Kick-off memo: hospital disinfection robot

Hospital groups and their cleaning contractors want a robot that drives itself through wards and corridors, and treats air and surfaces with a fine disinfectant mist and ultraviolet light. They lease small fleets, and their own technicians look after them on site.

We plan 600 a year. The made cost should stay under 5,000 euros, with no more than 50,000 euros for all tooling together.

What it must do:

- Turn on the spot, and stay within 600 mm across, 1,600 mm high and 65 kg dry.
- Carry 13 litres of dilute hydrogen peroxide and mist at least 1.5 litres an hour. Filling is done standing, at 600 to 900 mm above the floor.
- Carry at least 140 W of ultraviolet lamps, none of which stands out of the robot's outline. They must go out when a person comes within 5 m.
- Run 1.6 hours on one charge while driving, misting and lighting at once, at about 450 W.
- Travel at 0.7 m/s or more, and stop short of a stairhead.
- Cross door sills, taken as a single change of level, of up to 8 mm. Climb, descend and make a safety stop on 1:12 ramps, full or empty.
- Have an emergency stop within reach on either side. Staff must be able to push it away when it is switched off.
- Let a technician change lamps and battery where the robot stands.

It must fit our charging dock, which serves 25.6 V packs. The dock touches the back of the robot at 80 and 104 mm above the floor, with up to 40 N in all.

The outside is wiped down with disinfectant every day. Indoor use only.

**Design reasoning**

**What sills and ramps ask of the wheels**

I take 55 kg dry and 68 kg full, with the centre of mass about 0.39 m up when empty and 0.42 m when full, 8 mm behind the axle. These are estimates. On a 1:12 ramp the full robot needs 68 × 9.81 × 0.083 = 55 N, or 2.4 Nm at each 170 mm wheel. Rolling drag adds about 0.5 Nm. Hub motors of 5 Nm rated and 12 Nm peak cover this. Their 90 rpm would give 0.8 m/s, of which the controller uses 0.7 m/s, and their 3.5 Nm brakes hold the ramp.

**A round base with no swinging castors**

Two driven wheels on the centre line let a round body turn in its own outline. Four castors steady it, 160 mm ahead of and behind the axle. A 100 mm swivel castor with 35 mm trail sweeps 85 mm. From its place 191 mm off centre it would reach 276 mm, through the skirt at 240 mm. A 50 mm castor fits, but at an 8 mm sill the full robot's front pair would need 180 N. Fixed 100 mm omni wheels need 167 × 0.65 = 108 N, which with rolling drag is about the motors' rated 118 N. The rear pair needs up to 130 N, which is within peak.

**Keeping the tyres down without rocking**

With six rigid wheels, any hollow in the floor would unload the drive. So each hub motor is clamped in a milled aluminium carrier that slides on two 12 mm hardened rods in ball bushings. The tyre stands 46 mm outboard of the rods. Its 150 N puts 3.5 Nm on each rod, or about 20 MPa in a 12 mm section.

Two springs of 55 N press each wheel down. With the 4 kg wheel unit, that makes about 299 N on both tyres and leaves 241 N on the castors when empty. Stiffer preload would grip better, but it would take away the castor load that keeps the robot level.

The wheels move 9 mm up and 10 mm down. On an 8 mm sill the frame rises 4 mm at the axle, so the wheel stays within its travel. A 1:12 crest asks for 6.7 mm up; with only 5 mm the stops would touch there and the robot would rock. The springs are of 2.25 mm wire and give 2.7 N/mm, so at the crest they leave 169 N on the empty robot's castors. Wire of 2.5 mm, at 4.2 N/mm, would leave 128 N.

**Where 13 litres may sit**

A tank in the head would feed the mist by gravity. It would also raise 13 kg by some 700 mm, and add about 16 Nm to the 49 Nm of a full safety stop on the ramp. The rear castors lift at 64 Nm, so that loses. The tank stands between the frame's posts instead, 362 to 664 mm above the floor, and a pump lifts the liquid. It is rotationally moulded in HDPE, with one lobe that brings the level to a window and carries the level probe. An angled neck brings the filler to 770 mm.

**Making mist and catching spills**

Six 1.7 MHz transducers sit in the floor of a polypropylene chamber above the tank. A standpipe keeps 35 mm of liquid over them and returns the surplus. The pump's 200 ml a minute exceeds the mist and the drain-down leak together. A blower drives the mist up a 50 mm riser to a nozzle that pushes into the crown and comes out for cleaning.

The chamber is welded from pipe, sheet and turned pieces, which needs no tool. Wetted pieces are plastics, fluoroelastomer and 316 stainless steel; the lid gasket and riser cuff are silicone. A tray under the tank and the tank's vent both empty through one pipe, past the electrics, to the floor.

**Lamps that turn away**

Fixed body lamps behind windows would need quartz, because ordinary glass and acrylic stop this light. Each 21 W tube therefore rides on the back of a revolving door. A bright folded reflector carries the lamp on one face and the flush white door on the other, and a geared servo turns it through 180 degrees. The door's corner swings at 29.4 mm and the panel's edge lies at 31.0 mm, so it clears. The servo is held to 0.6 Nm, or 20 N at the door's edge.

Four 18 W twin tubes stand in open recesses in the head, inside its 165 mm radius. Together that is 156 W. Four radars of 6 m range open the lamp relays when they see a person.

**Frame and skins on a small tooling budget**

Four 30 mm slotted aluminium posts carry laser-cut 5 mm plates. The posts stand on a deck above an 8 mm steel base plate, which keeps weight low. Screw tips enter pilot holes in the posts, so brackets find their heights without measuring.

Injection-moulded body halves, 749 mm high and some 670 mm round the curve, would use up the tooling allowance. Body and head are instead 3 mm ASA sheet, cut flat and draped hot over drums. Skirt, collar, shoulder and cap are vacuum-formed, so their walls have draft and rounded edges. Front skirt, rear skirt and battery hatch come off one tool. Only the rear grip, which people pull on, is injection-moulded.

**Power, stops and cables**

A bought 25.6 V, 30 Ah pack holds 768 Wh, or 1.7 hours at 450 W before any reserve. Wheel driver and electronics have separate 25 A outputs. Both stop buttons and both bumper edges trip a safety relay, which cuts mist and lamps through monitored relays in series and brakes the wheels. A reserve output feeds a button by the grip that lifts the brakes for pushing.

Braking at 0.9 m/s² from 0.7 m/s takes 272 mm. The front floor sensor looks 360 mm ahead of the castors, which leaves 0.13 s to react. From 0.8 m/s braking would take 356 mm and leave almost none.

Power and signals climb separate posts. Each motor cable has a loop for the suspension, and lamp wires pass through the hollow shutter pivots.

**Building it and looking after it**

Assembly runs upward: base, wheel units, deck with its posts, tank, chamber, top plate, shutters, shoulder and head. With the wheels hanging, the deck is pressed down the last 10 mm against 113 N from their springs. Skins follow, and the battery and its hatch go in last. In service, two screws free the hatch and two thumb screws free the stop behind the pack, which then pulls out over the bumper. Lamps lift out of their holders.

**Against the brief**

- Turning and size: met, it turns about its own centre, 518 mm across the bumper and 1,408 mm high.
- Dry mass: met at an estimated 55 kg; to be weighed.
- Liquid and filling height: met, 482 cm² × 29 cm = 14 litres up to the vent, and 770 mm.
- Mist: about 2 litres an hour expected; to be tested.
- Lamps: met, 156 W inside the outline. Switching off at 5 m is to be tested.
- Running time: 1.6 hours at 450 W takes 720 of the 768 Wh, so only a nearly new pack can do it; to be tested. A larger pack must be found, to leave room for ageing.
- Speed: met, 0.7 m/s, which the gentle stop that ramps need allows.
- Stairhead: to be tested straight on, but missed at a slant. When the single beam finds an edge at 45 degrees, the nearer castor is 360 − 105 = 255 mm from it, and braking takes 272 mm. A floor sensor must be added on each side. In reverse the drop sensors look only about 50 mm ahead of the castors, so the controller holds reversing to 0.2 m/s. Stopping then takes 22 mm and leaves 0.14 s to react.
- Sills: the torque suffices, since a drive wheel climbs an 8 mm edge with 150 N × 36 mm = 5.4 Nm, within its peak. But it needs a tyre friction of 36/77 = 0.47 there; to be tested.
- Ramps: climbing is met. The safety stop going down holds by the sums and is to be tested. At 0.9 m/s² it makes 37 Nm when empty, and the rear castors lift at 43 Nm, which a stop at 1.2 m/s² would just reach. Tipping right over takes 91 Nm. At the crest the robot stands half as steep, so the stop makes 55 × (0.41 + 0.9) × 0.39 = 28 Nm, if the centre of mass, still to be measured, is as low as estimated, and the rear castors lift at 169 × 0.16 + 4 = 31 Nm; with springs of 2.5 mm wire they would lift at 25 Nm. Full, the stop makes 49 Nm against 64 Nm, if the tyres find a friction of 117/299 = 0.39. Ramps may only be descended facing forward, since backward the empty robot's front castors would lift at 34 Nm. All of it must be tried empty and full with the castors in their final place; 40 mm further out, the crest asks for 8.3 mm of the wheels' 9 mm.
- Stops and pushing: met, with a stop button on each side at 988 mm and the brake release, which works as long as the pack holds some charge. With a flat pack the brakes stay shut, so the hubs still need a release by hand.
- Lamp and battery change: met; body lamps need 13 mm of lift and have 17 mm, and the pack clears the bumper by 14 mm.
- Dock: met for the contacts, at 80 and 104 mm. Ledges behind the hatch take the 40 N, but how far the 3 mm hatch bends and creeps between them must be worked out.
- Daily wiping: to be tested on the ASA and ABS skins and at the shutters' gaps.
- Cost and tooling: not costed. Prices for every piece and tool must be set against the 5,000 and 50,000 euros before release.

Other trade-offs remain. A 29 N push back at the screen lifts the empty robot's front castors, and about 69 N topples it if the castors are blocked. Anyone leaning on it can push that hard, so standing firm is missed. Before release the castors must stand some 40 mm further out, under a base widened towards the permitted 600 mm, with skirt, collar, bumpers and sensors laid out anew round it. That raises the 69 N to about 88 N, and ballast low down, up to the permitted 65 kg, to about 104 N; a push test must show which is enough, or whether the head must come lower. Ballast would add to the force needed at sills. The model has none of these changes yet: it still has the narrower base with the castors closer in, and it lacks the ballast. Replacing the tank, chamber or collar means opening the frame. Skirts and bumpers are unscrewed from below, which takes a stand. The shutters are not sealed, so the wiping test must also show that no liquid reaches the lamps' wiring.

design.py (build123d, millimetres) builds the pieces and their assembly, and ends with product, the parts list, where each made piece names the folder of its shop programs. Its other words: bodies: what moves as one, the first standing still; joins: how the copies of a body hold; joints: a tree, each at 0 in the pose drawn; stops: copies that meet at the end of a range; rolls: how it runs on the floor; springs: their two ends; order: each copy with the way it comes from, and how far; show: about six seconds of the product at work; along: threaded on before the wire is fixed; carries: the load of its use; yearly: how many are made in a year; spec: the ratings, loads, sizes and flows of such a product; drives: what moves each axis; tools: tool points with their payload; harnesses: wires and cables with their ends, holds and runs, cut to length. Part 1 of 5:

FILE: design.py
"""Hospital disinfection robot: a round wheeled base, a mist generator and four lamp shutters in the body, lamps and a screen in the head."""
import functools
import math

from build123d import *

# Bearings are degrees from the front (-y) toward +x; a name that ends in _Z is a height above the floor.

# ---- Shells
WALL = 3
SEAM, CEMENT = 1, 0.1
FORM_TRIM = 12  # a formed shell runs so far past its rim before it is trimmed
SKIRT_R, SKIRT_Z, SKIRT_TOP_Z, SKIRT_DRAFT, SKIRT_EDGE = 243, 50, 156, 1.5, 6
SLOT_Z, SLOT_BACK, SLOT_DRAFT, SLOT_ROOT = 122, 104, 3, 8
COLLAR_Z, COLLAR_R, COLLAR_KNEE_Z, COLLAR_TOP_Z, COLLAR_TOP_R, COLLAR_BORE_R = SKIRT_TOP_Z + SEAM, 241, 184, 209, 221, 206
BODY_R, BODY_Z = 215, 210
SHOULDER_Z, SHOULDER_R, SHOULDER_H, SHOULDER_DRAFT, SHOULDER_EDGE = 960, 221, 60, 1, 10
BODY_H = SHOULDER_Z - SEAM - BODY_Z
NECK_R, NECK_GAP = 178, 3
HEAD_Z, HEAD_R = 1021, 165
RING_Z, RING_H = 1343, 12
CAP_Z, CAP_H, CAP_EDGE = RING_Z + RING_H, 45, 30
CROWN_R, CROWN_TOP_R, CROWN_RISE = 85, 42, 5  # to keep the formed wall even over the posts

# ---- Openings and fittings of the base
SONAR_D, SONAR_PITCH = 16, 21
FRONT_SONARS, FRONT_SONAR_Z = (-19, 19), 96
REAR_SONARS, REAR_SONAR_Z = (-150, 150), 124
GRILLE_BEARING, GRILLE_Z, GRILLE_ROWS, GRILLE_PITCH, GRILLE_HOLE = 48, 91, (19, 20, 20, 19), 6, 3.5
FLOOR_WINDOW, FLOOR_WINDOW_Z = (36, 12, 3.5), 75
FLOOR_TILT = 15
STATUS_XY, STATUS_D = (65, -200), 8
CONTACT_L, CONTACT_W, CONTACT_T, CONTACT_PITCH, CONTACT_ZS, CONTACT_GRIP = 76, 12, 3, 50, (80, 104), WALL + 0.05
BUTTON_BEARING, BUTTON_D = -138, 16
JACK_BEARING, JACK_D = -66, 12
HATCH_W, HATCH_Z, HATCH_CORNER, HATCH_LIP_R, HATCH_SCREW_OFF = 196, 68, 5, 232, 15.5  # the battery's hatch
LEDGE_OFF, LEDGE_SPAN, LEDGE_Z, LEDGE_H = 25, 5, 93, 34
BADGE_W, BADGE_RISE, BADGE_DRAFT = 68, 1, 3
COLLAR_FITTING_Z = 171
VENT_ZS, VENT_COUNT, VENT_STEP, VENT_D = (166, 176), 5, 4, 4
BUMPER_Z, BUMPER_H, BUMPER_R, BUMPER_SPAN, BUMPER_END, BUMPER_END_H = 22, 35, 259, 136, 5, 45
RAIL_R, RAIL_T, RAIL_H, RAIL_EDGE, RAIL_SPAN = 243, 4, 25, 0.5, 132  # flat bar with rounded edges
STAY_BEARINGS, STAY_W, STAY_T, STAY_HOLES = (-56, 0, 56), 34, 4, (198, 212)

# ---- Openings of the body
SHUTTER_BEARINGS = (-54, 54, 126, -126)
DOOR_Z, DOOR_L, DOOR_W, DOOR_GAP = 624, 512, 50, 3.5
ROSE_Z, ROSE_R, ROSE_SLOT, ROSE_PITCH, ROSE_CROSS = 323, 29, 3, 6, 4
SPEAKER_Z, SPEAKER_PITCH, SPEAKER_RISE = 853, 11, 5
SPEAKER_ROWS = ((5, 3), (6, 3.5), (5, 4.5), (6, 3.5), (5, 3))  # holes in the row, their diameter
LEVEL_BEARING, LEVEL_Z, LEVEL_L, LEVEL_W = -150, 560, 196, 12
PANEL_SCREW_ZS, PANEL_SCREW_OFF = (275, 590, 905), 4
FILLER_BEARING, FILLER_Z, FILLER_D = 150, 770, 62
DRAIN_Z, DRAIN_WAY_D = 424, 32  # under the filler

# ---- Shoulder
POD_Y, POD_FACE_W, POD_FACE_H, POD_FLANK, POD_SLOPE = 232, 98, 47, 40, 26
DEPTH_WINDOW, DEPTH_Z = (72, 14), 987
UP_WINDOW, UP_Y = (80, 9), 197
SHOULDER_SONARS = (-54, 54)
STOP_Z, STOP_HOLE = 988, 22.5  # mounting hole to IEC 60947-5-1
RELEASE_BEARING = 135  # the brakes' release, at the end of the grip
GRIP_Y, GRIP_ROOT, GRIP_TIP = 107, (102, 0, 50), (143, 32, 47)  # centre; radius, underside and top above the shoulder's rim
GRIP_W, GRIP_END_DRAFT = 235, 3  # its ends stop on lands of 2, in place of feather edges
GRIP_PIN_X, GRIP_PIN_H, GRIP_PIN_D = 80, 39, 2.6
LUG_BEARINGS, LUG_W, LUG_T, LUG_R, LUG_SCREW_R = (-30, 30, 145, -145), 24, 10, 195, 203

# ---- Head
RECESS_SPAN, RECESS_X, RECESS_BACK, RECESS_WING, RECESS_ANGLE = 58, 126, 112, 25, 35
SURROUND_SPAN, SURROUND_Z, SURROUND_H, SURROUND_LAP = 90.5, 1051, 232, 10
SURROUND_W, SURROUND_BACK = 248, 102
FACET_Y, FACET_H, SCOOP_LOW, SCOOP_HIGH = 116, 154, 35, 18
SCREEN_Z, GLASS, LIT, SCREEN_BODY = 1182, (218, 143, 2), (187, 116), (198, 126, 14)
MIC_BEARING, MIC_Z, MIC_SLOT = 18.5, 1315, (9, 3)
HEAD_VENT_OFF, HEAD_VENT_Z, HEAD_VENT = 42, 1328, (14, 3)  # degrees from the back
EYE_Z, EYE_D = 1374, 16
PINHOLE_BEARING, PINHOLE_D = -57, 3
TUBE_X, TUBE_Y, TUBE_D, TUBE_PITCH, TUBE_L = 141, 25, 17.5, 20, 225  # twin-tube lamp with a 2G11 cap to IEC 60061
TUBE_PIN_D, TUBE_PIN_L, TUBE_PIN_PITCH = 2.4, 6.5, 11
HOLDER_H, CLIP_Z = 40, 1258
WING_SCREW_ZS, WING_SCREW_AT, WEDGE_T = (1085, 1215), 13, 12

# ---- Chassis
PLATE_T, EDGE_BREAK = 5, 0.4
BASE_Z, BASE_R, BASE_T, BASE_CORNER = 62, 226, 8, 2
BASE_TOP_Z = BASE_Z + BASE_T
DECK_Z, DECK_R = 226, 209
DECK_TOP_Z = DECK_Z + PLATE_T
TRACK, WHEEL_D, WHEEL_W = 390, 170, 46
AXLE_Z, AXLE_D, AXLE_FLATS = WHEEL_D / 2, 16, 14
# The castors are omni wheels: with no swivel to swing, they are large and stand at the skirt, as far ahead in reverse as forward.
CASTER_X, CASTER_Y, CASTER_D, CASTER_W, CASTER_AXLE_D = 105, 160, 100, 28, 8
ROLLER_D, ROLLER_COUNT, ROLLER_GAP = 24, 12, 1.5
CASTER_FORK, CASTER_BOLTS, CASTER_PLAY, CASTER_EAR_R = (68, 48, 3), (52, 32), 3, 44
DROP, DROP_XY = (14, 30, 12), (64, 200)
ROD_X, ROD_Y, ROD_D = TRACK / 2 - WHEEL_W, 42, 12
CARRIER, CARRIER_Z, DROOP, BUMP = (32, 130, 51), 84, 10, 9
CLAMP, CLAMP_GAP, CLAMP_PITCH = (32, 46, 16), 0.5, 30
BUSH_D, BUSH_L, BUSH_FLANGE, BUSH_BOLTS = 21, 57, (27, 42, 6), 32  # linear ball bushing LMH12LUU
BUSH_Z = CARRIER_Z + CARRIER[2]
BUFFER_D, BUFFER_BORE, BUFFER_T = 18, 11.6, 4
SPRING_Z = BUSH_Z + BUSH_FLANGE[2]
SPRING_D, SPRING_WIRE, SPRING_COILS, SPRING_FREE = 25, 2.25, 8, 105.5  # light enough to leave nearly half of the empty robot on its castors
SLEEVE_D, SLEEVE_WALL, SLEEVE_Z = 18, 2.5, SPRING_Z + BUMP + BUFFER_T
PILLAR_D, FRONT_PILLAR, REAR_PILLAR = 16, (55, -86), (100, 97)
SHELL_POST_D, SKIRT_POST_XY, SLOT_POST_XY, COLLAR_POST_XY = 14, ((159, -85), (190, 100), (153, 150)), ((166, -139),), ((138, -125), (100, 168))
BATTERY, BATTERY_PLAY = (176, 274, 80), 1
BATTERY_STOP_W, BATTERY_STOP_T, BATTERY_STOP_XY, BATTERY_STOP_NOTCH = 160, 12, (30, 208), (96, 219)  # the notch: its width, and the y of its floor
LEAD_WAY_W, LEAD_WAY_R = 172, 231  # the pack's leads rise through the collar's floor
BATTERY_Y = FRONT_PILLAR[1] + PILLAR_D / 2 + BATTERY[1] / 2  # it slides in from behind, up to the front pillars
STRAP_T, STRAP_W, STRAP_FOOT, STRAP_YS = 2, 30, 22, (-52, 46)
PAD_L, PAD_T, PAD_SQUEEZE = 50, 4, 1
GLIDE, GLIDE_PITCH = (25, 260, 1.5), 100  # the strips on which it slides keep it off the screws' tips
LIDAR_Y, LIDAR_W, LIDAR_BOLTS, LIDAR_PIN = -194, 60, (44, 36), (3, 12)

# ---- Frame
POST_BEARINGS, POST_R, POST_W = (0, 90, 180, -90), 170, 30  # the corners of a 240 square
POST_SLOT, POST_LIP, POST_POCKET, POST_CORE = 8.2, 2.2, 16.5, 12
POST_THREAD, POST_PIN, POST_PILOT_D = 8, (8, 16), 5.1
TANK_SHELF_Z, MIST_SHELF_Z, MIST_SHELF_R = 355, 729, 190
TOP_PLATE_Z = SHOULDER_Z - PLATE_T
NECK_PLATE_Z, NECK_BOLT_R, NECK_SPACER_D = HEAD_Z - PLATE_T, 130, 12
CROWN_PLATE_Z, CROWN_PLATE_R, CROWN_PLATE_FRONT = 1287, 161, 95
ANGLE_LEG, ANGLE_T, ANGLE_L, ANGLE_HOLE = 30, 4, 28, 18
MOUNT_W, MOUNT_T, MOUNT_NOTCH = 44, 12, 14
LOOM_NOTCH, FILLER_NOTCH = 30, (146, 52)
CAP_POST_R, CAP_POST_BEARINGS = 104, (-65, 65, 115, -115)
STRIP_R, STRIP_T, STRIP_SPAN, STRIP_WAY = 134, 2, 354, (30, 24)
MIRROR_T, MIRROR_FOOT, MIRROR_FOOT_W, MIRROR_BOLT_X, MIRROR_BOLT_Y = 1.5, 24, 100, 111, 40
CAMERA, CAMERA_BOLTS = (90, 25, 25), 45
CAMERA_FACE_Y, CAMERA_Z, CAMERA_TILT = 223, 990.5, 20  # close behind its pane, it sees from 9 degrees up to 49 down

# ---- Shutters
PIVOT_R, PIVOT_D, PIVOT_BORE, PIVOT_STEM_D, PIVOT_FLANGE_D, PIVOT_FLANGE_T, PIVOT_BOLTS = 198, 10, 7, 12.5, 25, 4, 19
PIVOT_BUSH_D, PIVOT_BUSH_L, PIVOT_BUSH_FLANGE = 14, 8, (18, 2)
BUSH_PRESS, BUSH_PLAY = 0.09, 0.2  # pressing a bush in closes its bore by as much, which leaves half of the play
VANE_T, VANE_L, VANE_W, VANE_BACK, VANE_WING, VANE_WING_L, VANE_ANGLE = 1.5, 494, 26, 13.6, 21, 456, 55
LAMP_D, LAMP_L, LAMP_CAP_D, LAMP_CAP_L = 15, 436, 18, 16
LAMP_PIN_D, LAMP_PIN_L, LAMP_PINS = 2.36, 7.5, (6.35, 7.92)  # single-ended T5 lamp with a G10q cap to IEC 60061
LAMP_HOLDER, CUP_H, CUP_FLOOR, CUP_PLAY = (26, 22, 33), 38, 10, 1.2
SERVO, SERVO_NOSE, SERVO_SHAFT_D, SERVO_SHAFT_L, SERVO_BOLTS = (28, 46, 34), 11, 6, 12, ((-9, 3), (9, 3), (-9, 29), (9, 29))
VANE_LOW_Z, VANE_HIGH_Z = DOOR_Z - VANE_L / 2, DOOR_Z + VANE_L / 2
SERVO_PLATE, SERVO_PLATE_Y, SERVO_PLATE_BOLTS = (56, 40, 3), 16, 44
SERVO_Z = SHOULDER_Z - SERVO[2]
COUPLING_L, SET_SCREW_DOWN = SERVO_Z - 2 - VANE_HIGH_Z, 5

# ---- Mist generator
TRAY_Z, TRAY_T, TRAY_H, TRAY_R, TRAY_LOBE_R, TRAY_DRAFT = TANK_SHELF_Z + PLATE_T, 2, 18, 151, 38, 5
TANK_Z, TANK_R, TANK_H, TANK_WALL, TANK_EDGE = TRAY_Z + TRAY_T, 122, 302, 4, 12
LOBE_AT, LOBE_R, LOBE_BLEND = 166, 33, 20
PROBE_AT, NECK_D, NECK_H = 160, 36, 18
FILLER_PIPE_D, FILLER_WALL, FILLER_SLOPE, FILLER_PORT = 40, 2.5, 40, 34
FILLER_PROUD, FILLER_L, FILLER_KNEE, FILLER_SEAT, FILLER_SOCKET = 1, 20, 14, 30, 15
FILLER_THREAD, FILLER_PITCH, FILLER_CAP_D, FILLER_CAP_HEAD = 50, 2, 56, 4
DRAIN_PIPE_D, DRAIN_WALL, DRAIN_L, DRAIN_SLOPE, DRAIN_MITRE, DRAIN_SET = 20, 4, 121, 20, 60, 35
DRAIN_THREAD, DRAIN_PITCH, DRAIN_THREAD_L = 14, 1.5, 14
TANK_TOP_Z = TANK_Z + TANK_H
PUMP_AT, PUMP_D, PUMP_H, PUMP_BOLTS = 120, 36, 70, 48
DIP_D, DIP_WALL, DIP_CLEAR, GROMMET_WALL = 10, 2, 6, 2
SPILL_BEARING, SPILL_AT, SPILL_D, SPILL_WALL, SPILL_BEND, SPILL_RISE, SPILL_DIP = 125, 77, 12, 1, 30, 18, 8
DOWNPIPE_D, DOWNPIPE_WALL, DOWNPIPE_Z = 20, 2, 50
HOLD_W, HOLD_LEG, TANK_GUIDE_Z = 64, 32, 384
POT_Z, POT_D, POT_WALL, POT_H = MIST_SHELF_Z + PLATE_T, 180, 5, 114
FLOOR_T, FLOOR_PILOT_D, FLOOR_PILOT, POT_SPIGOT = 11, 140, 3, 4
GASKET_T, GASKET_SQUEEZE, LID_PILLAR_D = 4, 1.3, 10
LID_Z, LID, LID_T, LID_CORNER, LID_BOLT_XY, HAND_HOLE, BARB_AT = POT_Z + POT_H, (108, 200), 10, 12, (42, 88), (140, 92), 60
CELL_R, CELL_COUNT, CELL_THREAD, CELL_PITCH = 50, 6, 24, 1.5
SWITCH_BEARING, SWITCH_AT, SWITCH_THREAD, SWITCH_PITCH, LEAST_DEPTH = 60, 58, 10, 1, 25
OVERFLOW_D, OVERFLOW_WALL, LIQUID_DEPTH, WEEP_D = 20, 2, 35, 1.5
RISER_D, RISER_BORE, RISER_TOP_Z = 55, 50, 1390
RISER_FLANGE_D, RISER_FLANGE_EAR, RISER_BOLTS = 72, 20, 88
STUB_H, RISER_GAP, CUFF_L, CUFF_WALL, CUFF_CLIP_W = 20, 16, 52, 4, 9
RISER_PLAY, SOCKET_L, SOCKET_LEAD, SOCKET_ANGLE = 0.4, 30, 3, 20
BLOWER_BEARING, BLOWER_AT, BLOWER_PORT, BLOWER_BOLTS = 120, 72, 22, 44
HOSE_D, HOSE_BORE, BARB_L, BARB_SEAT_D = 9, 6, 14, 10
OUTLET_FLANGE_D, OUTLET_D, OUTLET_MOUTH, OUTLET_BORE, OUTLET_SPIGOT, OUTLET_PLAY = 76, 56, 52, 42, 20, 0.6
O_RING, O_GROOVE_D, O_GROOVE_W = (46, 2), 46.8, 2.65

# ---- Electric units: size and place
BOARD_T, BOARD_LIFT, BOARD_INSET = 1.6, 8, 5
BASE_BOARD, BASE_BOARD_XY = (170, 110), (0, -72)
BODY_BOARD, BODY_BOARD_XY = (150, 80), (0, -78)
DRIVER, DRIVER_XY = (130, 90, 32), (0, 95)
RELAY, RELAY_XY = (70, 36, 40), (70, -150)
BALLAST, BALLAST_X, HEAD_BALLAST_Z = (130, 40, 26), 42, 1160
GENERATOR, GENERATOR_Y = (100, 44, 28), -124
COMPUTER, COMPUTER_Y = (140, 46, 110), 85
RADAR, RADAR_BOLTS, RADAR_BOLT_DOWN = (26, 26, 12), 16, 6
RADAR_BEARINGS, RADAR_R, RADAR_Z, RADAR_TILT = (-45, 45, 135, -135), 150, 1310, 35  # each sees 60 degrees to every side of its axis
RADAR_FOOT_RS, RADAR_NOTCH_R, RADAR_NOTCH_W = (97, 108), 126, 76
EAR, EAR_T = 12, 3.5  # the mounting ears of these units

CLEAR = {3: 3.4, 4: 4.5, 5: 5.5, 6: 6.6, 8: 9}  # clearance holes to ISO 273, medium
TAP_DRILL = {3: 2.5, 4: 3.3, 5: 4.2, 6: 5, 8: 6.8}
TAP_LENGTH = {3: 7.5, 4: 11, 5: 12.5, 6: 15, 8: 20}
SINK_D = 6.72  # countersink for ISO 10642 M3


# ================================================================ Places
def tan(degrees):
    return math.tan(math.radians(degrees))


def polar(r, bearing):
    return r * math.sin(math.radians(bearing)), -r * math.cos(math.radians(bearing))


def both_sides(points):
    return [(side * x, y) for x, y in points for side in (-1, 1)]


def facing(bearing, r, z, lean=0):
    """A place on a round wall: x along the wall, y up it, z out of it."""
    return Rot(0, 0, bearing) * Pos(0, -r, z) * Rot(90 - lean, 0, 0)


def turn_of(arc, r):
    return math.degrees(arc / r)


def sag(r, half):
    """How far a wall of radius r falls away at that distance from its middle."""
    return r - math.sqrt(r * r - half * half)


def on_skirt(bearing, z):
    return facing(bearing, SKIRT_R - (z - SKIRT_Z) * tan(SKIRT_DRAFT), z, SKIRT_DRAFT)


def on_collar(bearing, z):
    return facing(bearing, COLLAR_R - (z - COLLAR_Z) * tan(SKIRT_DRAFT), z, SKIRT_DRAFT)


def on_shoulder(bearing, z):
    return facing(bearing, SHOULDER_R - (z - SHOULDER_Z) * tan(SHOULDER_DRAFT), z, SHOULDER_DRAFT)


FLIP = Rot(0, 180, 0)


def above(points, z):
    return [Pos(x, y, z) for x, y in points]


def below(points, z):
    return [Pos(x, y, z) * FLIP for x, y in points]


def plan(places):
    return [(place.position.X, place.position.Y) for place in places]


def pair(places, pitch, z=0):
    return [place * Pos(side * pitch / 2, 0, z) for place in places for side in (-1, 1)]


def ear_bolts(places, size):
    return pair(places, size[0] + EAR, EAR_T)


def board_holes(size):
    return [(i * (size[0] / 2 - BOARD_INSET), j * (size[1] / 2 - BOARD_INSET)) for i, j in ((-1, -1), (1, -1), (-1, 1), (1, 1), (0, 0))]


SIDES = [Rot(0, 0, 180), Rot(0, 0, 0)]  # the -x side, then the +x side
ENDS = [Rot(0, 0, 0), Rot(0, 0, 180)]  # front, then rear
POSTS = [Rot(0, 0, bearing) * Pos(0, -POST_R, 0) for bearing in POST_BEARINGS]
SHUTTERS = [Rot(0, 0, bearing) * Pos(0, -PIVOT_R, 0) for bearing in SHUTTER_BEARINGS]
LOBE = Rot(0, 0, LEVEL_BEARING)

CASTERS = above(both_sides([(CASTER_X, -CASTER_Y), (CASTER_X, CASTER_Y)]), BASE_Z)
PILLARS = both_sides([FRONT_PILLAR, REAR_PILLAR])
CASTER_HOLES = plan(pair([caster * Pos(0, j * CASTER_BOLTS[1] / 2) for caster in CASTERS for j in (-1, 1)], CASTER_BOLTS[0]))
DROP_SENSORS = [Pos(side * DROP_XY[0], 0, BASE_Z) * end * Pos(0, -DROP_XY[1]) * FLIP for end in ENDS for side in (-1, 1)]
HUBS = [side * Pos(TRACK / 2, 0, AXLE_Z) * Rot(0, 90, 0) for side in SIDES]
CARRIERS = [side * Pos(ROD_X, 0, CARRIER_Z) for side in SIDES]
RODS = [(side * ROD_X, end * ROD_Y) for side in (-1, 1) for end in (-1, 1)]
SKIRT_POSTS, SLOT_POSTS, COLLAR_POSTS = both_sides(SKIRT_POST_XY), both_sides(SLOT_POST_XY), both_sides(COLLAR_POST_XY)
STAYS = [end * Rot(0, 0, bearing) * Pos(0, 0, BASE_Z) for end in ENDS for bearing in STAY_BEARINGS]
STAY_BOLTS = plan([stay * Pos(0, -r) for stay in STAYS for r in STAY_HOLES])
LIDAR_HOLES = both_sides([(LIDAR_BOLTS[0] / 2, LIDAR_Y + j * LIDAR_BOLTS[1] / 2) for j in (-1, 1)])
LIDAR_PINS = both_sides([(LIDAR_BOLTS[0] / 2, LIDAR_Y)])
POST_PINS = plan([post * Pos(POST_W / 2 - 1, 0) for post in POSTS])  # each stands between the lips of a slot
STRAPS = above([(0, y) for y in STRAP_YS], BASE_TOP_Z)
STRAP_INSIDE, STRAP_HEIGHT = BATTERY[0] / 2 + BATTERY_PLAY, GLIDE[2] + BATTERY[2] + PAD_T - PAD_SQUEEZE
STRAP_PITCH = 2 * (STRAP_INSIDE + STRAP_T + STRAP_FOOT - 8)
STRAP_HOLES = plan(pair(STRAPS, STRAP_PITCH))
BATTERY_STOP_BOLTS = both_sides([BATTERY_STOP_XY])
TANK_GUIDES = [post * Pos(0, POST_W / 2, TANK_GUIDE_Z) * Rot(0, 0, 90) for post in POSTS]
SHELF_ANGLES = [post * Pos(POST_W / 2, 0, z) * Rot(180, 0, 0) for z in (TANK_SHELF_Z, MIST_SHELF_Z) for post in POSTS]
SHELF_HOLES = plan([post * Pos(POST_W / 2 + ANGLE_HOLE, 0) for post in POSTS])
PANEL_MOUNTS = [POSTS[k] * Pos(0, -POST_W / 2, z) for k in (1, 3) for z in PANEL_SCREW_ZS]
NECK_BOLTS = [polar(NECK_BOLT_R, 60 * k) for k in range(6)]
LID_SPOTS = both_sides([(LID_BOLT_XY[0], end * LID_BOLT_XY[1]) for end in (-1, 1)])
LID_BOLTS = plan([LOBE * Pos(*spot) for spot in LID_SPOTS])  # the lid lies toward the gap between the rear post and a shutter
RISER_HOLES = [(0, end * RISER_BOLTS / 2) for end in (-1, 1)]
CELLS = [polar(CELL_R, 30 + 360 / CELL_COUNT * k) for k in range(CELL_COUNT)]
CAP_POSTS = [polar(CAP_POST_R, bearing) for bearing in CAP_POST_BEARINGS]
LUG_BOLTS = [polar(LUG_SCREW_R, bearing) for bearing in LUG_BEARINGS]
MIRROR_BOLTS = [(side * MIRROR_BOLT_X, end * MIRROR_BOLT_Y) for side in (-1, 1) for end in (-1, 1)]
CAMERA_FEET = both_sides([(CAMERA_BOLTS / 2, -POST_R)])
CAMERA_AT = Pos(0, -CAMERA_FACE_Y, CAMERA_Z) * Rot(CAMERA_TILT, 0, 0) * Pos(0, CAMERA[1])  # the middle of its back
SERVO_HOLES = plan([shutter * Pos(*spot) for shutter in SHUTTERS for spot in SERVO_BOLTS])
SERVO_PLATES = [shutter * Pos(0, SERVO_PLATE_Y, SHOULDER_Z) for shutter in SHUTTERS]

SONARS = ([on_skirt(b, FRONT_SONAR_Z) for b in FRONT_SONARS] + [on_skirt(b, REAR_SONAR_Z) for b in REAR_SONARS]
          + [on_shoulder(b, DEPTH_Z) for b in SHOULDER_SONARS])
GRILLE = [on_skirt(side * GRILLE_BEARING + turn_of((k - (count - 1) / 2) * GRILLE_PITCH, SKIRT_R), GRILLE_Z + (row - 1.5) * GRILLE_PITCH)
          for side in (-1, 1) for row, count in enumerate(GRILLE_ROWS) for k in range(count)]
CONTACTS = [on_skirt(180, z) for z in CONTACT_ZS]
CONTACT_HOLES = [Pos(0, 0, -SKIRT_R) * Rot(0, side * turn_of(CONTACT_PITCH / 2, SKIRT_R), 0) * Pos(0, 0, SKIRT_R) for side in (-1, 1)]
CONTACT_BOLTS = [contact * hole for contact in CONTACTS for hole in CONTACT_HOLES]
HATCH_BOLTS = [on_skirt(180 + side * HATCH_SCREW_OFF, BASE_TOP_Z + BATTERY_STOP_T / 2) for side in (-1, 1)]
LEDGES = [on_skirt(180 + side * LEDGE_OFF, LEDGE_Z) * facing(0, SKIRT_R, 0).inverse() for side in (-1, 1)]
RELEASE_BUTTON = on_shoulder(RELEASE_BEARING, STOP_Z)
POWER_BUTTON, JACK = on_collar(BUTTON_BEARING, COLLAR_FITTING_Z), on_collar(JACK_BEARING, COLLAR_FITTING_Z)
VENTS = [on_collar(180 + (k - (VENT_COUNT - 1) / 2) * VENT_STEP, z) for z in VENT_ZS for k in range(VENT_COUNT)]
STOPS = [on_shoulder(bearing, STOP_Z) for bearing in (-90, 90)]
GRIP_WALL_R = SHOULDER_R - GRIP_PIN_H * tan(SHOULDER_DRAFT)
GRIP_PINS = [Pos(side * GRIP_PIN_X, GRIP_WALL_R - sag(GRIP_WALL_R, GRIP_PIN_X), SHOULDER_Z + GRIP_PIN_H) * Rot(-90, 0, 0) for side in (-1, 1)]
SPEAKER = facing(0, POST_R + POST_W / 2, SPEAKER_Z)
TUBES = [side * Pos(TUBE_X, end * TUBE_Y, 0) * Rot(0, 0, 90) for side in SIDES for end in (-1, 1)]
# A wing of the head's reflector, from the end of its bend: x out of its bright face, y along it.
WING = Pos(RECESS_X + MIRROR_T, RECESS_BACK / 2) * Rot(0, 0, -RECESS_ANGLE) * Pos(-MIRROR_T, 0)
WEDGES = [side * Pos(0, 0, z) * Rot(tip, 0, 0) for side, tip in ((SIDES[0], 0), (SIDES[1], 180), (SIDES[0], 180), (SIDES[1], 0)) for z in WING_SCREW_ZS]
WING_TIP_X = (WING * Pos(0, RECESS_WING - EDGE_BREAK)).position.X  # the flat that breaks a wing's bright edge
WING_BOLT = WING * Pos(0, WING_SCREW_AT) * Rot(0, 90, 0)

BASE_BOARD_AT = Pos(*BASE_BOARD_XY, DECK_TOP_Z + BOARD_LIFT)
BODY_BOARD_AT = Pos(*BODY_BOARD_XY, TOP_PLATE_Z - BOARD_LIFT) * FLIP
BASE_BOARD_BOLTS = [BASE_BOARD_AT * Pos(*spot) for spot in board_holes(BASE_BOARD)]
BODY_BOARD_BOLTS = [BODY_BOARD_AT * Pos(*spot) for spot in board_holes(BODY_BOARD)]
DRIVER_AT = Pos(*DRIVER_XY, DECK_TOP_Z)
RELAY_AT = Pos(*RELAY_XY, DECK_TOP_Z)
BODY_BALLASTS = [side * Pos(BALLAST_X, 0, TANK_SHELF_Z) * Rot(0, 0, 90) * FLIP for side in SIDES]
HEAD_BALLASTS = [side * Pos(RECESS_X - MIRROR_T, 0, HEAD_BALLAST_Z) * Rot(0, -90, 0) for side in SIDES]
GENERATOR_AT = Pos(0, GENERATOR_Y, MIST_SHELF_Z) * FLIP
COMPUTER_AT = Pos(0, COMPUTER_Y, HEAD_Z)
RADARS = [facing(bearing, RADAR_R, RADAR_Z, -RADAR_TILT) for bearing in RADAR_BEARINGS]
RADAR_FEET = [polar(r, bearing) for bearing in RADAR_BEARINGS for r in RADAR_FOOT_RS]
PUMP = LOBE * Pos(0, -PUMP_AT, POT_Z)
POT_TOP_Z = LID_Z - GASKET_T + GASKET_SQUEEZE
BLOWER = Rot(0, 0, BLOWER_BEARING) * Pos(0, -BLOWER_AT, POT_TOP_Z)
BARB = LOBE * Pos(0, -BARB_AT, LID_Z + LID_T)
PROBE = LOBE * Pos(0, -PROBE_AT, TANK_TOP_Z + NECK_H)
FILLER = facing(FILLER_BEARING, BODY_R + FILLER_PROUD, FILLER_Z)
FILLER_BEND = Pos(0, 0, -FILLER_KNEE) * Rot(-FILLER_SLOPE, 0, 0)  # the neck's axis, seen from the mouth
FILLER_RUN = (FILLER_Z - TANK_TOP_Z) / math.sin(math.radians(FILLER_SLOPE))
FILLER_FOOT = Pos((FILLER * FILLER_BEND * Pos(0, 0, -FILLER_RUN)).position)
DRAIN_WAY = facing(FILLER_BEARING, BODY_R, DRAIN_Z, DRAIN_SLOPE)
DRAIN = DRAIN_WAY * Pos(0, 0, -DRAIN_SET)
PORT = DRAIN_WAY * Pos(0, 0, (TANK_R - BODY_R) / math.cos(math.radians(DRAIN_SLOPE)))
SPILL = Rot(0, 0, SPILL_BEARING) * Pos(0, -SPILL_AT, TANK_TOP_Z)
DOWNPIPE = polar(SPILL_AT + 2 * SPILL_BEND, SPILL_BEARING)
LEVEL_SWITCH = polar(SWITCH_AT, SWITCH_BEARING)

# Cable ways through the plates, each lined with a grommet: size, x, y, turn
SMALL_WAY, LARGE_WAY, WAY_CORNER = (48, 34), (74, 44), 10
DECK_WAYS = [(SMALL_WAY, *spot) for spot in ((-48, 16, 0), (42, 16, 0), (-104, 34, 90), (104, 34, 90), (-110, -78, 90), (110, -78, 90), (152, 84, 90))]
BASE_WAY_D, BASE_WAYS = 12, both_sides([(50, -126), (136, 116)])
TOP_WAYS = [(LARGE_WAY, -95, 0, 90), (LARGE_WAY, 95, 0, 90)]
NECK_WAYS = [(LARGE_WAY, -68, 0, 90), (LARGE_WAY, 68, 0, 90)]
CROWN_WAYS = [(LARGE_WAY, 0, 62, 0), (SMALL_WAY, -62, -20, 90)]
DOWNPIPE_WAY = (DOWNPIPE_D + 4, [DOWNPIPE])


# ================================================================ Features that many pieces share
UP = (Align.CENTER, Align.CENTER, Align.MIN)
DOWN = (Align.CENTER, Align.CENTER, Align.MAX)


def turned(profile):
    """A solid of revolution about z from (radius, z) corners; a third number rounds that corner."""
    with BuildPart() as body:
        with BuildSketch(Plane.XZ):
            add(rounded_outline(profile))
        revolve(axis=Axis.Z)
    return body.part


def rounded_outline(corners):
    with BuildSketch() as outline:
        Polygon(*[corner[:2] for corner in corners], align=None)
        for x, y, radius in (corner for corner in corners if len(corner) == 3):
            fillet(outline.vertices().sort_by_distance((x, y, 0))[0], radius)
    return outline.sketch


def sharp_corners(sketch):
    """The vertices of an outline at which it doesn't run on smoothly."""
    edges = list(sketch.face().outer_wire().order_edges())
    return [sketch.vertices().sort_by_distance(a @ 1)[0] for a, b in zip(edges, edges[1:] + edges[:1]) if (a % 1).get_angle(b % 0) > 1]


def drills(places, d, depth=16, drop=0):
    """Cutters for holes square to a wall; drop is the height of the piece's own origin."""
    return [Pos(0, 0, -drop) * place * Pos(0, 0, -depth / 2) * Solid.make_cylinder(d / 2, depth) for place in places]


def arc_wall(r, t, z, h, span, bearing=0):
    """A length of round wall of outer radius r, centred on a bearing."""
    with BuildPart() as wall:
        with BuildSketch(Plane.XZ.rotated((0, 0, bearing - 90 - span / 2))):
            with Locations((r - t / 2, z + h / 2)):
                Rectangle(t, h)
        revolve(axis=Axis.Z, revolution_arc=span)
    return wall.part


def opening(length, width, slant=0):
    """A hole, a slot with round ends, or a slanted slit of a grille."""
    with BuildSketch() as shape:
        if slant % 90:
            Rectangle(length, width, rotation=slant)
        elif length > width:
            SlotOverall(length, width, rotation=slant)
        else:
            Circle(width / 2)
    return shape.sketch


def wall_cutters(r, openings):
    """Cutters for (bearing, z, length, width, slant) openings in a round wall."""
    return [facing(bearing, r + 1, z) * Solid.extrude(opening(*shape).face(), (0, 0, -4 * WALL)) for bearing, z, *shape in openings]


def plate(outline, holes, tapped=(), ways=(), t=PLATE_T, broken=False):
    """A flat plate with (diameter, places) rows of plain and tapped holes, and cable ways. A rim that hands can reach is broken on both faces."""
    with BuildPart() as part:
        with BuildSketch():
            add(outline)
            for d, spots in (*holes, *tapped):
                with Locations(*spots):
                    Circle(d / 2, mode=Mode.SUBTRACT)
            for size, x, y, turn in ways:
                with Locations((x, y)):
                    RectangleRounded(*size, WAY_CORNER, rotation=turn, mode=Mode.SUBTRACT)
        extrude(amount=t)
        if broken:
            chamfer([edge for face in part.faces().filter_by(Plane.XY) for edge in face.outer_wire().edges()], EDGE_BREAK)
    return part.part


def bent_strip(corners, t, width, inner=None):
    """A strip across x whose middle line runs through (y, z) corners; the inner bend radius is t, unless it is given."""
    with BuildPart() as strip:
        with BuildLine(Plane.YZ) as middle:
            FilletPolyline(*corners, radius=(inner or t) + t / 2)
        path = middle.wire()
        with BuildSketch(Plane(path @ 0, x_dir=(1, 0, 0), z_dir=path % 0)):
            Rectangle(width, t)
        sweep(path=path)
    return strip.part


def flange(edge, outward, toward, t, angle, length, width):
    """A flange of a sheet: its bend starts at edge, on the face that it is folded toward; the inner radius is t."""
    side = Vector(outward).cross(Vector(toward))
    hinge = Axis(Vector(edge) + Vector(toward) * t, side)
    with BuildPart() as leg:
        with BuildSketch(Plane(Vector(edge) - Vector(toward) * t / 2, x_dir=side, z_dir=outward)) as root:
            Rectangle(width, t)
        revolve(axis=hinge, revolution_arc=angle)
        extrude(root.sketch.face().rotate(hinge, angle), amount=length, dir=Vector(outward).rotate(Axis((0, 0, 0), side), angle))
    return leg.part


def mitred_pipe(d, wall, length, mitre):
    """A pipe from z = 0 down to a slanting cut, which is longer toward +y if mitre is positive."""
    with BuildPart() as part:
        with BuildSketch():
            Circle(d / 2)
            Circle(d / 2 - wall, mode=Mode.SUBTRACT)
        extrude(amount=-length - d)
        split(bisect_by=Plane(Pos(0, 0, -length) * Rot(-mitre, 0, 0)))
    return part.part


def tap_depths(thread):
    """Thread length and drilled depth of a blind tapped hole."""
    return TAP_LENGTH[thread], TAP_LENGTH[thread] + 4


def sunk_hole():
    r = CLEAR[3] / 2
    return turned([(0, -2 * WALL), (r, -2 * WALL), (r, r - SINK_D / 2), (SINK_D / 2 + 1, 1), (0, 1)]).rotate(Axis.Z, 30)


def tapped_hole(thread):
    """The room of a blind tapped hole, from z = 0 downward."""
    length, depth = tap_depths(thread)
    core = TAP_DRILL[thread] / 2
    return turned([(0, 1), (thread / 2, 1), (thread / 2, -length), (core, -length), (core, -depth), (0, -depth - core * tan(31))])


def pillar(d, length, thread, ends=2):
    with BuildPart() as part:
        Cylinder(d / 2, length, align=UP)
        chamfer(part.edges().filter_by(GeomType.CIRCLE), 0.5)
        with Locations(*[FLIP, Pos(0, 0, length)][:ends]):
            add(tapped_hole(thread), mode=Mode.SUBTRACT)
    return part.part


# ================================================================ Chassis
BASE_TAPPED = ((6, CASTER_HOLES), (5, STAY_BOLTS + STRAP_HOLES + BATTERY_STOP_BOLTS), (4, plan(ear_bolts(DROP_SENSORS, DROP))))
BASE_DRILLED = ((CLEAR[6], PILLARS + RODS), (CLEAR[4], SKIRT_POSTS + SLOT_POSTS + LIDAR_HOLES))
DECK_TAPPED = ((3, plan(BASE_BOARD_BOLTS)), (4, plan(ear_bolts([DRIVER_AT], DRIVER) + ear_bolts([RELAY_AT], RELAY))))
DECK_PILLAR = (PILLAR_D, DECK_Z - BASE_TOP_Z, 6)
GUIDE_ROD = (ROD_D, DECK_Z - BASE_TOP_Z, 6)
# Posts are cemented into the shells: each skirt half stands on four and draws off level, and the collar hangs from the deck.
SKIRT_POST = (SHELL_POST_D, SKIRT_TOP_Z - WALL - BASE_TOP_Z, 4, 1)
SLOT_POST = (SHELL_POST_D, SLOT_Z - WALL - BASE_TOP_Z, 4, 1)
COLLAR_POST = (SHELL_POST_D, DECK_Z - COLLAR_Z - WALL, 4, 1)


def make_base_plate():
    with BuildSketch() as outline:
        Circle(BASE_R)
        with Locations(*plan(CASTERS)):
            Circle(CASTER_EAR_R)
        with Locations(*pair([end * Pos(0, -CASTER_Y - CASTER_D / 2) for end in ENDS], 2 * CASTER_X)):
            RectangleRounded(CASTER_W + 2 * CASTER_PLAY, 2 * (CASTER_D + CASTER_PLAY), 10, mode=Mode.SUBTRACT)
        with Locations(*SIDES):
            with Locations((BASE_R, 0)):
                RectangleRounded(2 * (BASE_R - (TRACK - WHEEL_W) / 2 + 5), WHEEL_D + 10, 6, mode=Mode.SUBTRACT)
                RectangleRounded(2 * (BASE_R - ROD_X + CLAMP[0] / 2 + 18), CLAMP[1] + 8, 6, mode=Mode.SUBTRACT)
        fillet(sharp_corners(outline), BASE_CORNER)
    holes = (*BASE_DRILLED, (BASE_WAY_D + 2 * GROMMET_WALL, BASE_WAYS), (LIDAR_PIN[0], LIDAR_PINS), DOWNPIPE_WAY)
    return plate(outline.sketch, holes, BASE_TAPPED, t=BASE_T, broken=True)


def make_deck():
    with BuildSketch() as outline:
        Circle(DECK_R)
    holes = ((CLEAR[6], PILLARS + RODS), (CLEAR[POST_THREAD], plan(POSTS)), (POST_PIN[0], POST_PINS), (CLEAR[4], COLLAR_POSTS), DOWNPIPE_WAY)
    return plate(outline.sketch, holes, DECK_TAPPED, DECK_WAYS)


def make_deck_pillar():
    return pillar(*DECK_PILLAR)


HATCH_TAPS = [Pos(0, 0, -BASE_TOP_Z) * bolt * Pos(0, 0, -WALL) for bolt in HATCH_BOLTS]


def battery_stop_outline():
    with BuildSketch() as outline:
        Circle(SKIRT_R - WALL - (BASE_TOP_Z + BATTERY_STOP_T - SKIRT_Z) * tan(SKIRT_DRAFT))
        with Locations((0, BATTERY_Y + BATTERY[1] / 2 + BATTERY_PLAY)):
            RectangleRounded(BATTERY_STOP_W, SKIRT_R, 4, align=(Align.CENTER, Align.MIN), mode=Mode.INTERSECT)
        with Locations((0, BATTERY_STOP_NOTCH[1])):
            RectangleRounded(BATTERY_STOP_NOTCH[0], SKIRT_R, 6, align=(Align.CENTER, Align.MIN), mode=Mode.SUBTRACT)
    return outline.sketch


def make_battery_stop():
    """Two thumb screws hold it behind the pack; the hatch is screwed to its horns."""
    with BuildPart() as part:
        extrude(battery_stop_outline(), amount=BATTERY_STOP_T)
        with Locations(*BATTERY_STOP_BOLTS):
            Hole(CLEAR[5] / 2)
        with Locations(*HATCH_TAPS):
            add(tapped_hole(3), mode=Mode.SUBTRACT)
    return part.part


def make_skirt_post():
    return pillar(*SKIRT_POST)


def make_slot_post():
    return pillar(*SLOT_POST)


def make_collar_post():
    return pillar(*COLLAR_POST)


def make_guide_rod():
    return pillar(*GUIDE_ROD)


def make_stop_sleeve():
    """It backs the upper buffer against the deck, and guides the spring."""
    return ring(SLEEVE_D, SLEEVE_D - 2 * SLEEVE_WALL, DECK_Z - SLEEVE_Z)


def bush_outside(d, length, flange_d, flange_t):
    """A flanged bush with the flange on z = 0, tight in a reamed seat of d. Its load bears on the flange, which keeps it in."""
    r = (d + BUSH_PRESS) / 2
    return [(r - 0.5, -length), (r, 0.5 - length), (r, 0), (flange_d / 2, 0), (flange_d / 2, flange_t)]


def bush(outside, bore):
    with BuildPart() as part:
        add(turned([(0, outside[0][1]), *outside, (0, outside[-1][1])]))
        Hole(bore / 2)
    return part.part


PIVOT_BUSH = bush_outside(PIVOT_BUSH_D, PIVOT_BUSH_L, *PIVOT_BUSH_FLANGE)


AXLE_SEAT_W = AXLE_D + 0.1
CARRIER_SEAT = AXLE_Z + AXLE_FLATS / 2 - CARRIER_Z
CLAMP_SEAT = AXLE_FLATS - CARRIER_SEAT - CLAMP_GAP
BUSH_TAPS = [end * ROD_Y + side * BUSH_BOLTS / 2 for end in (-1, 1) for side in (-1, 1)]


def make_wheel_carrier():
    with BuildPart() as part:
        with BuildSketch():
            RectangleRounded(*CARRIER[:2], 4)
        extrude(amount=CARRIER[2])
        Box(CARRIER[0], AXLE_SEAT_W, CARRIER_SEAT, align=UP, mode=Mode.SUBTRACT)
        with GridLocations(0, 2 * ROD_Y, 1, 2):
            Hole(BUSH_D / 2)
        with Locations(*below([(0, -CLAMP_PITCH / 2), (0, CLAMP_PITCH / 2)], 0)):
            add(tapped_hole(6), mode=Mode.SUBTRACT)
        with Locations(*above([(0, y) for y in BUSH_TAPS], CARRIER[2])):
            add(tapped_hole(4), mode=Mode.SUBTRACT)
    return part.part


def make_axle_clamp():
    """It bears on the axle's lower flat and stays clear of the carrier, so that the screws squeeze the axle."""
    with BuildPart() as part:
        with BuildSketch():
            RectangleRounded(*CLAMP[:2], 4)
        extrude(amount=-CLAMP[2])
        Box(CLAMP[0], AXLE_SEAT_W, CLAMP_SEAT, align=DOWN, mode=Mode.SUBTRACT)
        with GridLocations(0, CLAMP_PITCH, 1, 2):
            Hole(CLEAR[6] / 2)
    return part.part


def ring(d, bore, h):
    with BuildPart() as part:
        with BuildSketch():
            Circle(d / 2)
            Circle(bore / 2, mode=Mode.SUBTRACT)
        extrude(amount=h)
    return part.part


BUFFER = (BUFFER_D, BUFFER_BORE, BUFFER_T)


def make_buffer():
    return ring(*BUFFER)


def make_wheel_spring():
    return ring(SPRING_D, SPRING_D - 2 * SPRING_WIRE, DECK_Z - SPRING_Z)


def make_battery_strap():
    side, top = STRAP_INSIDE + STRAP_T / 2, STRAP_HEIGHT + STRAP_T / 2
    half = [(STRAP_INSIDE + STRAP_T + STRAP_FOOT, STRAP_T / 2), (side, STRAP_T / 2), (side, top)]
    with BuildPart() as part:
        add(bent_strip([(-y, z) for y, z in half] + half[::-1], STRAP_T, STRAP_W), rotation=(0, 0, 90))
        with GridLocations(STRAP_PITCH, 0, 2, 1):
            Hole(CLEAR[5] / 2)
    return part.part


RAIL_WAY = (-12, 13, 13)  # bearing, height, diameter
RAIL_HOLE = facing(RAIL_WAY[0], RAIL_R, RAIL_WAY[1])


def make_bumper_rail():
    with BuildPart() as part:
        add(arc_wall(RAIL_R, RAIL_T, 0, RAIL_H, RAIL_SPAN))
        fillet(part.edges().filter_by(GeomType.CIRCLE), RAIL_EDGE)
        add(drills([RAIL_HOLE], RAIL_WAY[2]), mode=Mode.SUBTRACT)
    return part.part

def make_bumper_stay():
    face = RAIL_R - RAIL_T - sag(RAIL_R - RAIL_T, STAY_W / 2) - STAY_T / 2
    with BuildPart() as part:
        add(bent_strip([(9 - STAY_HOLES[0], -STAY_T / 2), (-face, -STAY_T / 2), (-face, BUMPER_Z + 4 - BASE_Z)], STAY_T, STAY_W))
        with Locations(*[(0, -r) for r in STAY_HOLES]):
            Hole(CLEAR[5] / 2)
    return part.part


# ================================================================ Shells of the base
@functools.cache
def skirt_form(inset):
    """The skirt as a solid, with the lidar slot stepped into its front; inset 0 is the outside."""
    low, top, floor = -FORM_TRIM - inset, SKIRT_TOP_Z - SKIRT_Z - inset, SLOT_Z - SKIRT_Z - inset
    back, rise = inset - SLOT_BACK, 60
    with BuildPart() as body:
        add(turned([(0, low), *[(SKIRT_R - inset - z * tan(SKIRT_DRAFT), z) for z in (low, top)], (0, top)]), rotation=(0, 0, 90))
        with BuildSketch(Plane.YZ):
            add(rounded_outline([(-2 * SKIRT_R, floor), (back, floor, SLOT_ROOT + inset),
                                 (back + rise * tan(SLOT_DRAFT), floor + rise), (-2 * SKIRT_R, floor + rise)]))
        extrude(amount=2 * SKIRT_R, both=True, mode=Mode.SUBTRACT)
        fillet([edge for edge in body.edges() if edge.bounding_box().min.Z > floor - 1], SKIRT_EDGE - inset)
    return body.part


def chassis_opening():
    """What the skirt and the collar's floor leave free round wheels, battery and pillars"""
    with BuildSketch() as free:
        Circle(186)
        split(bisect_by=Plane.XZ, keep=Keep.BOTTOM)
        Rectangle(TRACK + WHEEL_W + 8, 132)
        Rectangle(244, 192)
        fillet(free.vertices(), 8)
    return free.sketch


def skirt_half(keep, holes, windows=()):
    """windows: the place, size and depth of each."""
    with BuildPart() as part:
        add(skirt_form(0))
        add(skirt_form(WALL), mode=Mode.SUBTRACT)
        split(bisect_by=Plane.XY)
        split(bisect_by=Plane((0, keep * SEAM / 2, 0), z_dir=(0, keep, 0)))
        with BuildSketch(Plane.XY.offset(SKIRT_TOP_Z - SKIRT_Z)):
            add(chassis_opening())
        extrude(amount=-2 * WALL, mode=Mode.SUBTRACT)
        for place, size, depth in windows:
            with BuildSketch(place):
                RectangleRounded(*size)
            extrude(amount=-depth, mode=Mode.SUBTRACT)
        for d, places in holes:
            add(drills(places, d, drop=SKIRT_Z), mode=Mode.SUBTRACT)
    return part.part


FRONT_SKIRT_HOLES = ((SONAR_D, pair(SONARS[:2], SONAR_PITCH)), (GRILLE_HOLE, GRILLE))
REAR_SKIRT_HOLES = ((SONAR_D, pair(SONARS[2:4], SONAR_PITCH)),)
COLLAR_HOLES = ((BUTTON_D, [POWER_BUTTON]), (JACK_D, [JACK]), (VENT_D, VENTS))
LIDAR_NOTCH, NOTCH_DEPTH = (LIDAR_W + 3, 150, 6), SKIRT_TOP_Z - SLOT_Z + WALL + 2
NOTCH_Y = LIDAR_Y + (LIDAR_NOTCH[1] - LIDAR_NOTCH[0]) / 2
LAMP_NOTCH, LAMP_NOTCH_XY, LAMP_NOTCH_DEPTH = (14, 30, 6), (STATUS_XY[0], -SLOT_BACK), WALL + 1.5


def make_front_skirt():
    """Its notches are open to the back, so that it draws off past the lidar and the status lamp"""
    top = SKIRT_TOP_Z - SKIRT_Z
    windows = ((Pos(0, NOTCH_Y, top), LIDAR_NOTCH, NOTCH_DEPTH), (Pos(*LAMP_NOTCH_XY, top), LAMP_NOTCH, LAMP_NOTCH_DEPTH),
               (facing(0, SKIRT_R, FLOOR_WINDOW_Z - SKIRT_Z), FLOOR_WINDOW, 2 * WALL))
    return skirt_half(-1, FRONT_SKIRT_HOLES, windows)


COVER_FRONT, COVER_BACK = LIDAR_Y + LIDAR_W / 2 + SEAM, SEAM - SLOT_BACK


def make_notch_cover():
    """It hangs from the collar's floor and closes the skirt's notch, in the lidar's blind quarter"""
    low, back = SLOT_Z - WALL / 2 - COLLAR_Z, COVER_BACK + WALL / 2
    return bent_strip([(COVER_FRONT, low), (back, low), (back, 0)], WALL, LIDAR_W, SLOT_ROOT)


def hatch_outline(grow):
    """Seen along y, from the skirt's rim; it runs out at the top."""
    with BuildSketch() as outline:
        with Locations((0, HATCH_Z - SKIRT_Z - grow)):
            RectangleRounded(HATCH_W + 2 * grow, SKIRT_TOP_Z - SKIRT_Z, HATCH_CORNER + grow, align=(Align.CENTER, Align.MIN))
    return outline.sketch


def make_rear_skirt():
    with BuildPart() as part:
        add(skirt_half(1, REAR_SKIRT_HOLES))
        with BuildSketch(Plane.XZ):
            add(hatch_outline(SEAM))
        extrude(amount=-2 * SKIRT_R, mode=Mode.SUBTRACT)
    return part.part


def make_battery_hatch():
    """It carries the charging contacts, and comes off over the bumper"""
    with BuildPart() as part:
        add(skirt_form(0))
        add(skirt_form(WALL), mode=Mode.SUBTRACT)
        with BuildSketch(Plane.XZ):
            add(hatch_outline(0))
        extrude(amount=-2 * SKIRT_R, mode=Mode.INTERSECT)
        Hole(HATCH_LIP_R)
        add(drills(CONTACT_BOLTS, CLEAR[3], drop=SKIRT_Z), mode=Mode.SUBTRACT)
        with Locations(*[Pos(0, 0, -SKIRT_Z) * bolt for bolt in HATCH_BOLTS]):
            add(sunk_hole(), mode=Mode.SUBTRACT)
    return part.part


LEDGE = (SKIRT_R - WALL - CEMENT, WALL, -LEDGE_H / 2, LEDGE_H, LEDGE_SPAN)


def make_hatch_ledge():
    """Cemented behind each side of the hatch's opening, it takes the push of the dock"""
    return arc_wall(*LEDGE)


def dish(corners, inset):
    """A round solid that is open downward, from the (radius, z, fillet) corners of its outside, rim first; inset 0 is the outside."""
    (rim_r, rim_z), top = corners[0], corners[-1][1]
    rim_r, rim_z = rim_r + 4 * WALL * (rim_r - corners[1][0]) / (corners[1][1] - rim_z), rim_z - 4 * WALL
    with BuildPart() as body:
        with BuildSketch(Plane.XZ):
            add(rounded_outline([(-4 * WALL, rim_z), (rim_r, rim_z), *corners[1:], (-4 * WALL, top)]))
            if inset:
                offset(amount=-inset)
            split(bisect_by=Plane.YZ)
        revolve(axis=Axis.Z)
    return body.part


@functools.cache
def collar_form(inset):
    """A drum with a sloping top; over the lidar stands a pad for the robot's number, which runs out on the slope."""
    knee, top = COLLAR_KNEE_Z - COLLAR_Z, COLLAR_TOP_Z - COLLAR_Z
    drum, pad = [dish([(COLLAR_R + rise, 0), (COLLAR_R + rise - knee * tan(SKIRT_DRAFT), knee, 16), (COLLAR_TOP_R - 2 * rise, top, 6)], inset)
                 for rise in (0, BADGE_RISE)]
    with BuildPart() as body:
        add(pad)
        with BuildSketch(Plane.XZ):
            Trapezoid(BADGE_W + 2 * top * tan(BADGE_DRAFT) - inset, 2 * top - WALL, 90 - BADGE_DRAFT)
        extrude(amount=2 * COLLAR_R, mode=Mode.INTERSECT)
        add(drum)
    return body.part


def make_collar():
    with BuildPart() as part:
        add(collar_form(0))
        add(collar_form(WALL), mode=Mode.SUBTRACT)
        split(bisect_by=Plane.XY.offset(WALL + CEMENT))
        Hole(COLLAR_BORE_R)
        for d, places in COLLAR_HOLES:
            add(drills(places, d, drop=COLLAR_Z), mode=Mode.SUBTRACT)
    return part.part


def make_collar_floor():
    """The collar's trimmed rim is cemented onto its face: it roofs the lidar slot and carries the collar's posts."""
    with BuildSketch() as leads:
        Circle(LEAD_WAY_R)
        Rectangle(LEAD_WAY_W, COLLAR_R, align=(Align.CENTER, Align.MIN), mode=Mode.INTERSECT)
        fillet(leads.vertices(), WALL)
    with BuildPart() as part:
        with BuildSketch():
            Circle(COLLAR_R + BADGE_RISE)
            Rectangle(BADGE_W, 2 * COLLAR_R, align=(Align.CENTER, Align.MAX), mode=Mode.INTERSECT)
            Circle(COLLAR_R)
            add(chassis_opening(), mode=Mode.SUBTRACT)
            add(leads.sketch, mode=Mode.SUBTRACT)
            with Locations(STATUS_XY):
                Circle(STATUS_D / 2 + 0.1, mode=Mode.SUBTRACT)
        extrude(amount=WALL)
    return part.part


def make_charging_contact():
    with BuildPart() as part:
        strip = arc_wall(SKIRT_R + CONTACT_T, CONTACT_T, -CONTACT_W / 2, CONTACT_W, turn_of(CONTACT_L, SKIRT_R))
        add(facing(0, SKIRT_R, 0).inverse() * strip)
        with Locations(*[hole * Pos(0, 0, CONTACT_T) for hole in CONTACT_HOLES]):
            add(sunk_hole(), mode=Mode.SUBTRACT)
    return part.part


# ================================================================ Frame
TANK_SHELF_TAPPED = ((4, plan(ear_bolts(BODY_BALLASTS, BALLAST))),)
MIST_SHELF_TAPPED = ((4, plan(ear_bolts([GENERATOR_AT], GENERATOR) + pair([PUMP], PUMP_BOLTS))),)
TOP_TAPPED = ((3, plan(BODY_BOARD_BOLTS)), (4, CAMERA_FEET + RISER_HOLES + plan(pair(SERVO_PLATES, SERVO_PLATE_BOLTS))))
NECK_TAPPED = ((4, MIRROR_BOLTS + plan(ear_bolts([COMPUTER_AT], COMPUTER))),)
CROWN_TAPPED = ((4, MIRROR_BOLTS + RADAR_FEET),)
RISER_WAY = (RISER_D + 2, [(0, 0)])
POST_L = TOP_PLATE_Z - DECK_TOP_Z
# The tips of the frame's screws enter holes in the slots' floors, which set the heights of shelves, panel mounts and tank guides.
POST_PILOTS = [facing(bearing, POST_CORE / 2, z - DECK_TOP_Z) for bearing, heights in (
    (90, (TANK_SHELF_Z - ANGLE_HOLE, MIST_SHELF_Z - ANGLE_HOLE)), (0, PANEL_SCREW_ZS), (180, (TANK_GUIDE_Z + ANGLE_HOLE,))) for z in heights]


def post_section():
    """Stock 30 x 30 profile with four 8 mm slots and a 6.8 core."""
    face, lip, core = POST_W / 2, POST_W / 2 - POST_LIP, POST_CORE / 2
    half = [(POST_SLOT / 2, face + 1), (POST_SLOT / 2, lip), (POST_POCKET / 2, lip), (POST_POCKET / 2, POST_POCKET / 2 + 1.5), (core - 1.5, core)]
    with BuildSketch() as section:
        RectangleRounded(POST_W, POST_W, 2)
        with PolarLocations(0, 4):
            Polygon(*half[::-1], *[(-x, y) for x, y in half], align=None, mode=Mode.SUBTRACT)
        Circle(TAP_DRILL[POST_THREAD] / 2, mode=Mode.SUBTRACT)
    return section.sketch


def make_post():
    with BuildPart() as part:
        extrude(post_section(), amount=POST_L)
        with Locations(FLIP, Pos(0, 0, POST_L)):
            Hole(POST_THREAD / 2, tap_depths(POST_THREAD)[0])
        with Locations(*POST_PILOTS):
            Hole(POST_PILOT_D / 2, POST_CORE / 2)
    return part.part


def make_angle():
    with BuildPart() as part:
        with BuildSketch(Plane.XZ):
            Rectangle(ANGLE_LEG, ANGLE_T, align=Align.MIN)
            Rectangle(ANGLE_T, ANGLE_LEG, align=Align.MIN)
        extrude(amount=ANGLE_L / 2, both=True)
        with Locations(*ANGLE_BOLTS):
            Hole(CLEAR[5] / 2, ANGLE_T)
    return part.part


ANGLE_BOLTS = (Pos(ANGLE_HOLE, 0, ANGLE_T), Pos(ANGLE_T, 0, ANGLE_HOLE) * Rot(0, 90, 0))


def shelf_outline(r):
    """Notched for each post, and for a loom beside it."""
    with BuildSketch() as outline:
        Circle(r)
        with Locations(*[post * Pos(-LOOM_NOTCH / 2, POST_W / 2 + 1 - r / 2) for post in POSTS]):
            RectangleRounded(POST_W + 2 + LOOM_NOTCH, r, 2.5, mode=Mode.SUBTRACT)
    return outline.sketch


def make_tank_shelf():
    holes = ((CLEAR[5], SHELF_HOLES), (PIVOT_BUSH_D, plan(SHUTTERS)), DOWNPIPE_WAY)
    return plate(shelf_outline(DECK_R + 1), holes, TANK_SHELF_TAPPED)


def make_mist_shelf():
    with BuildSketch() as outline:
        add(shelf_outline(MIST_SHELF_R))
        with Locations(*plan(SHUTTERS)):
            Circle(DOOR_W / 2 + 10, mode=Mode.SUBTRACT)
        with Locations(LOBE * Pos(0, -MIST_SHELF_R)):
            SlotCenterToCenter(2 * (MIST_SHELF_R - PROBE_AT), NECK_D, rotation=90, mode=Mode.SUBTRACT)
        with Locations(Rot(0, 0, FILLER_BEARING) * Pos(0, -MIST_SHELF_R)):
            SlotOverall(*FILLER_NOTCH, rotation=90, mode=Mode.SUBTRACT)
    holes = ((CLEAR[5], SHELF_HOLES), (CLEAR[4], LID_BOLTS), (FLOOR_PILOT_D + 0.5, [(0, 0)]), (DIP_D + 10, plan([PUMP])))
    return plate(outline.sketch, holes, MIST_SHELF_TAPPED)
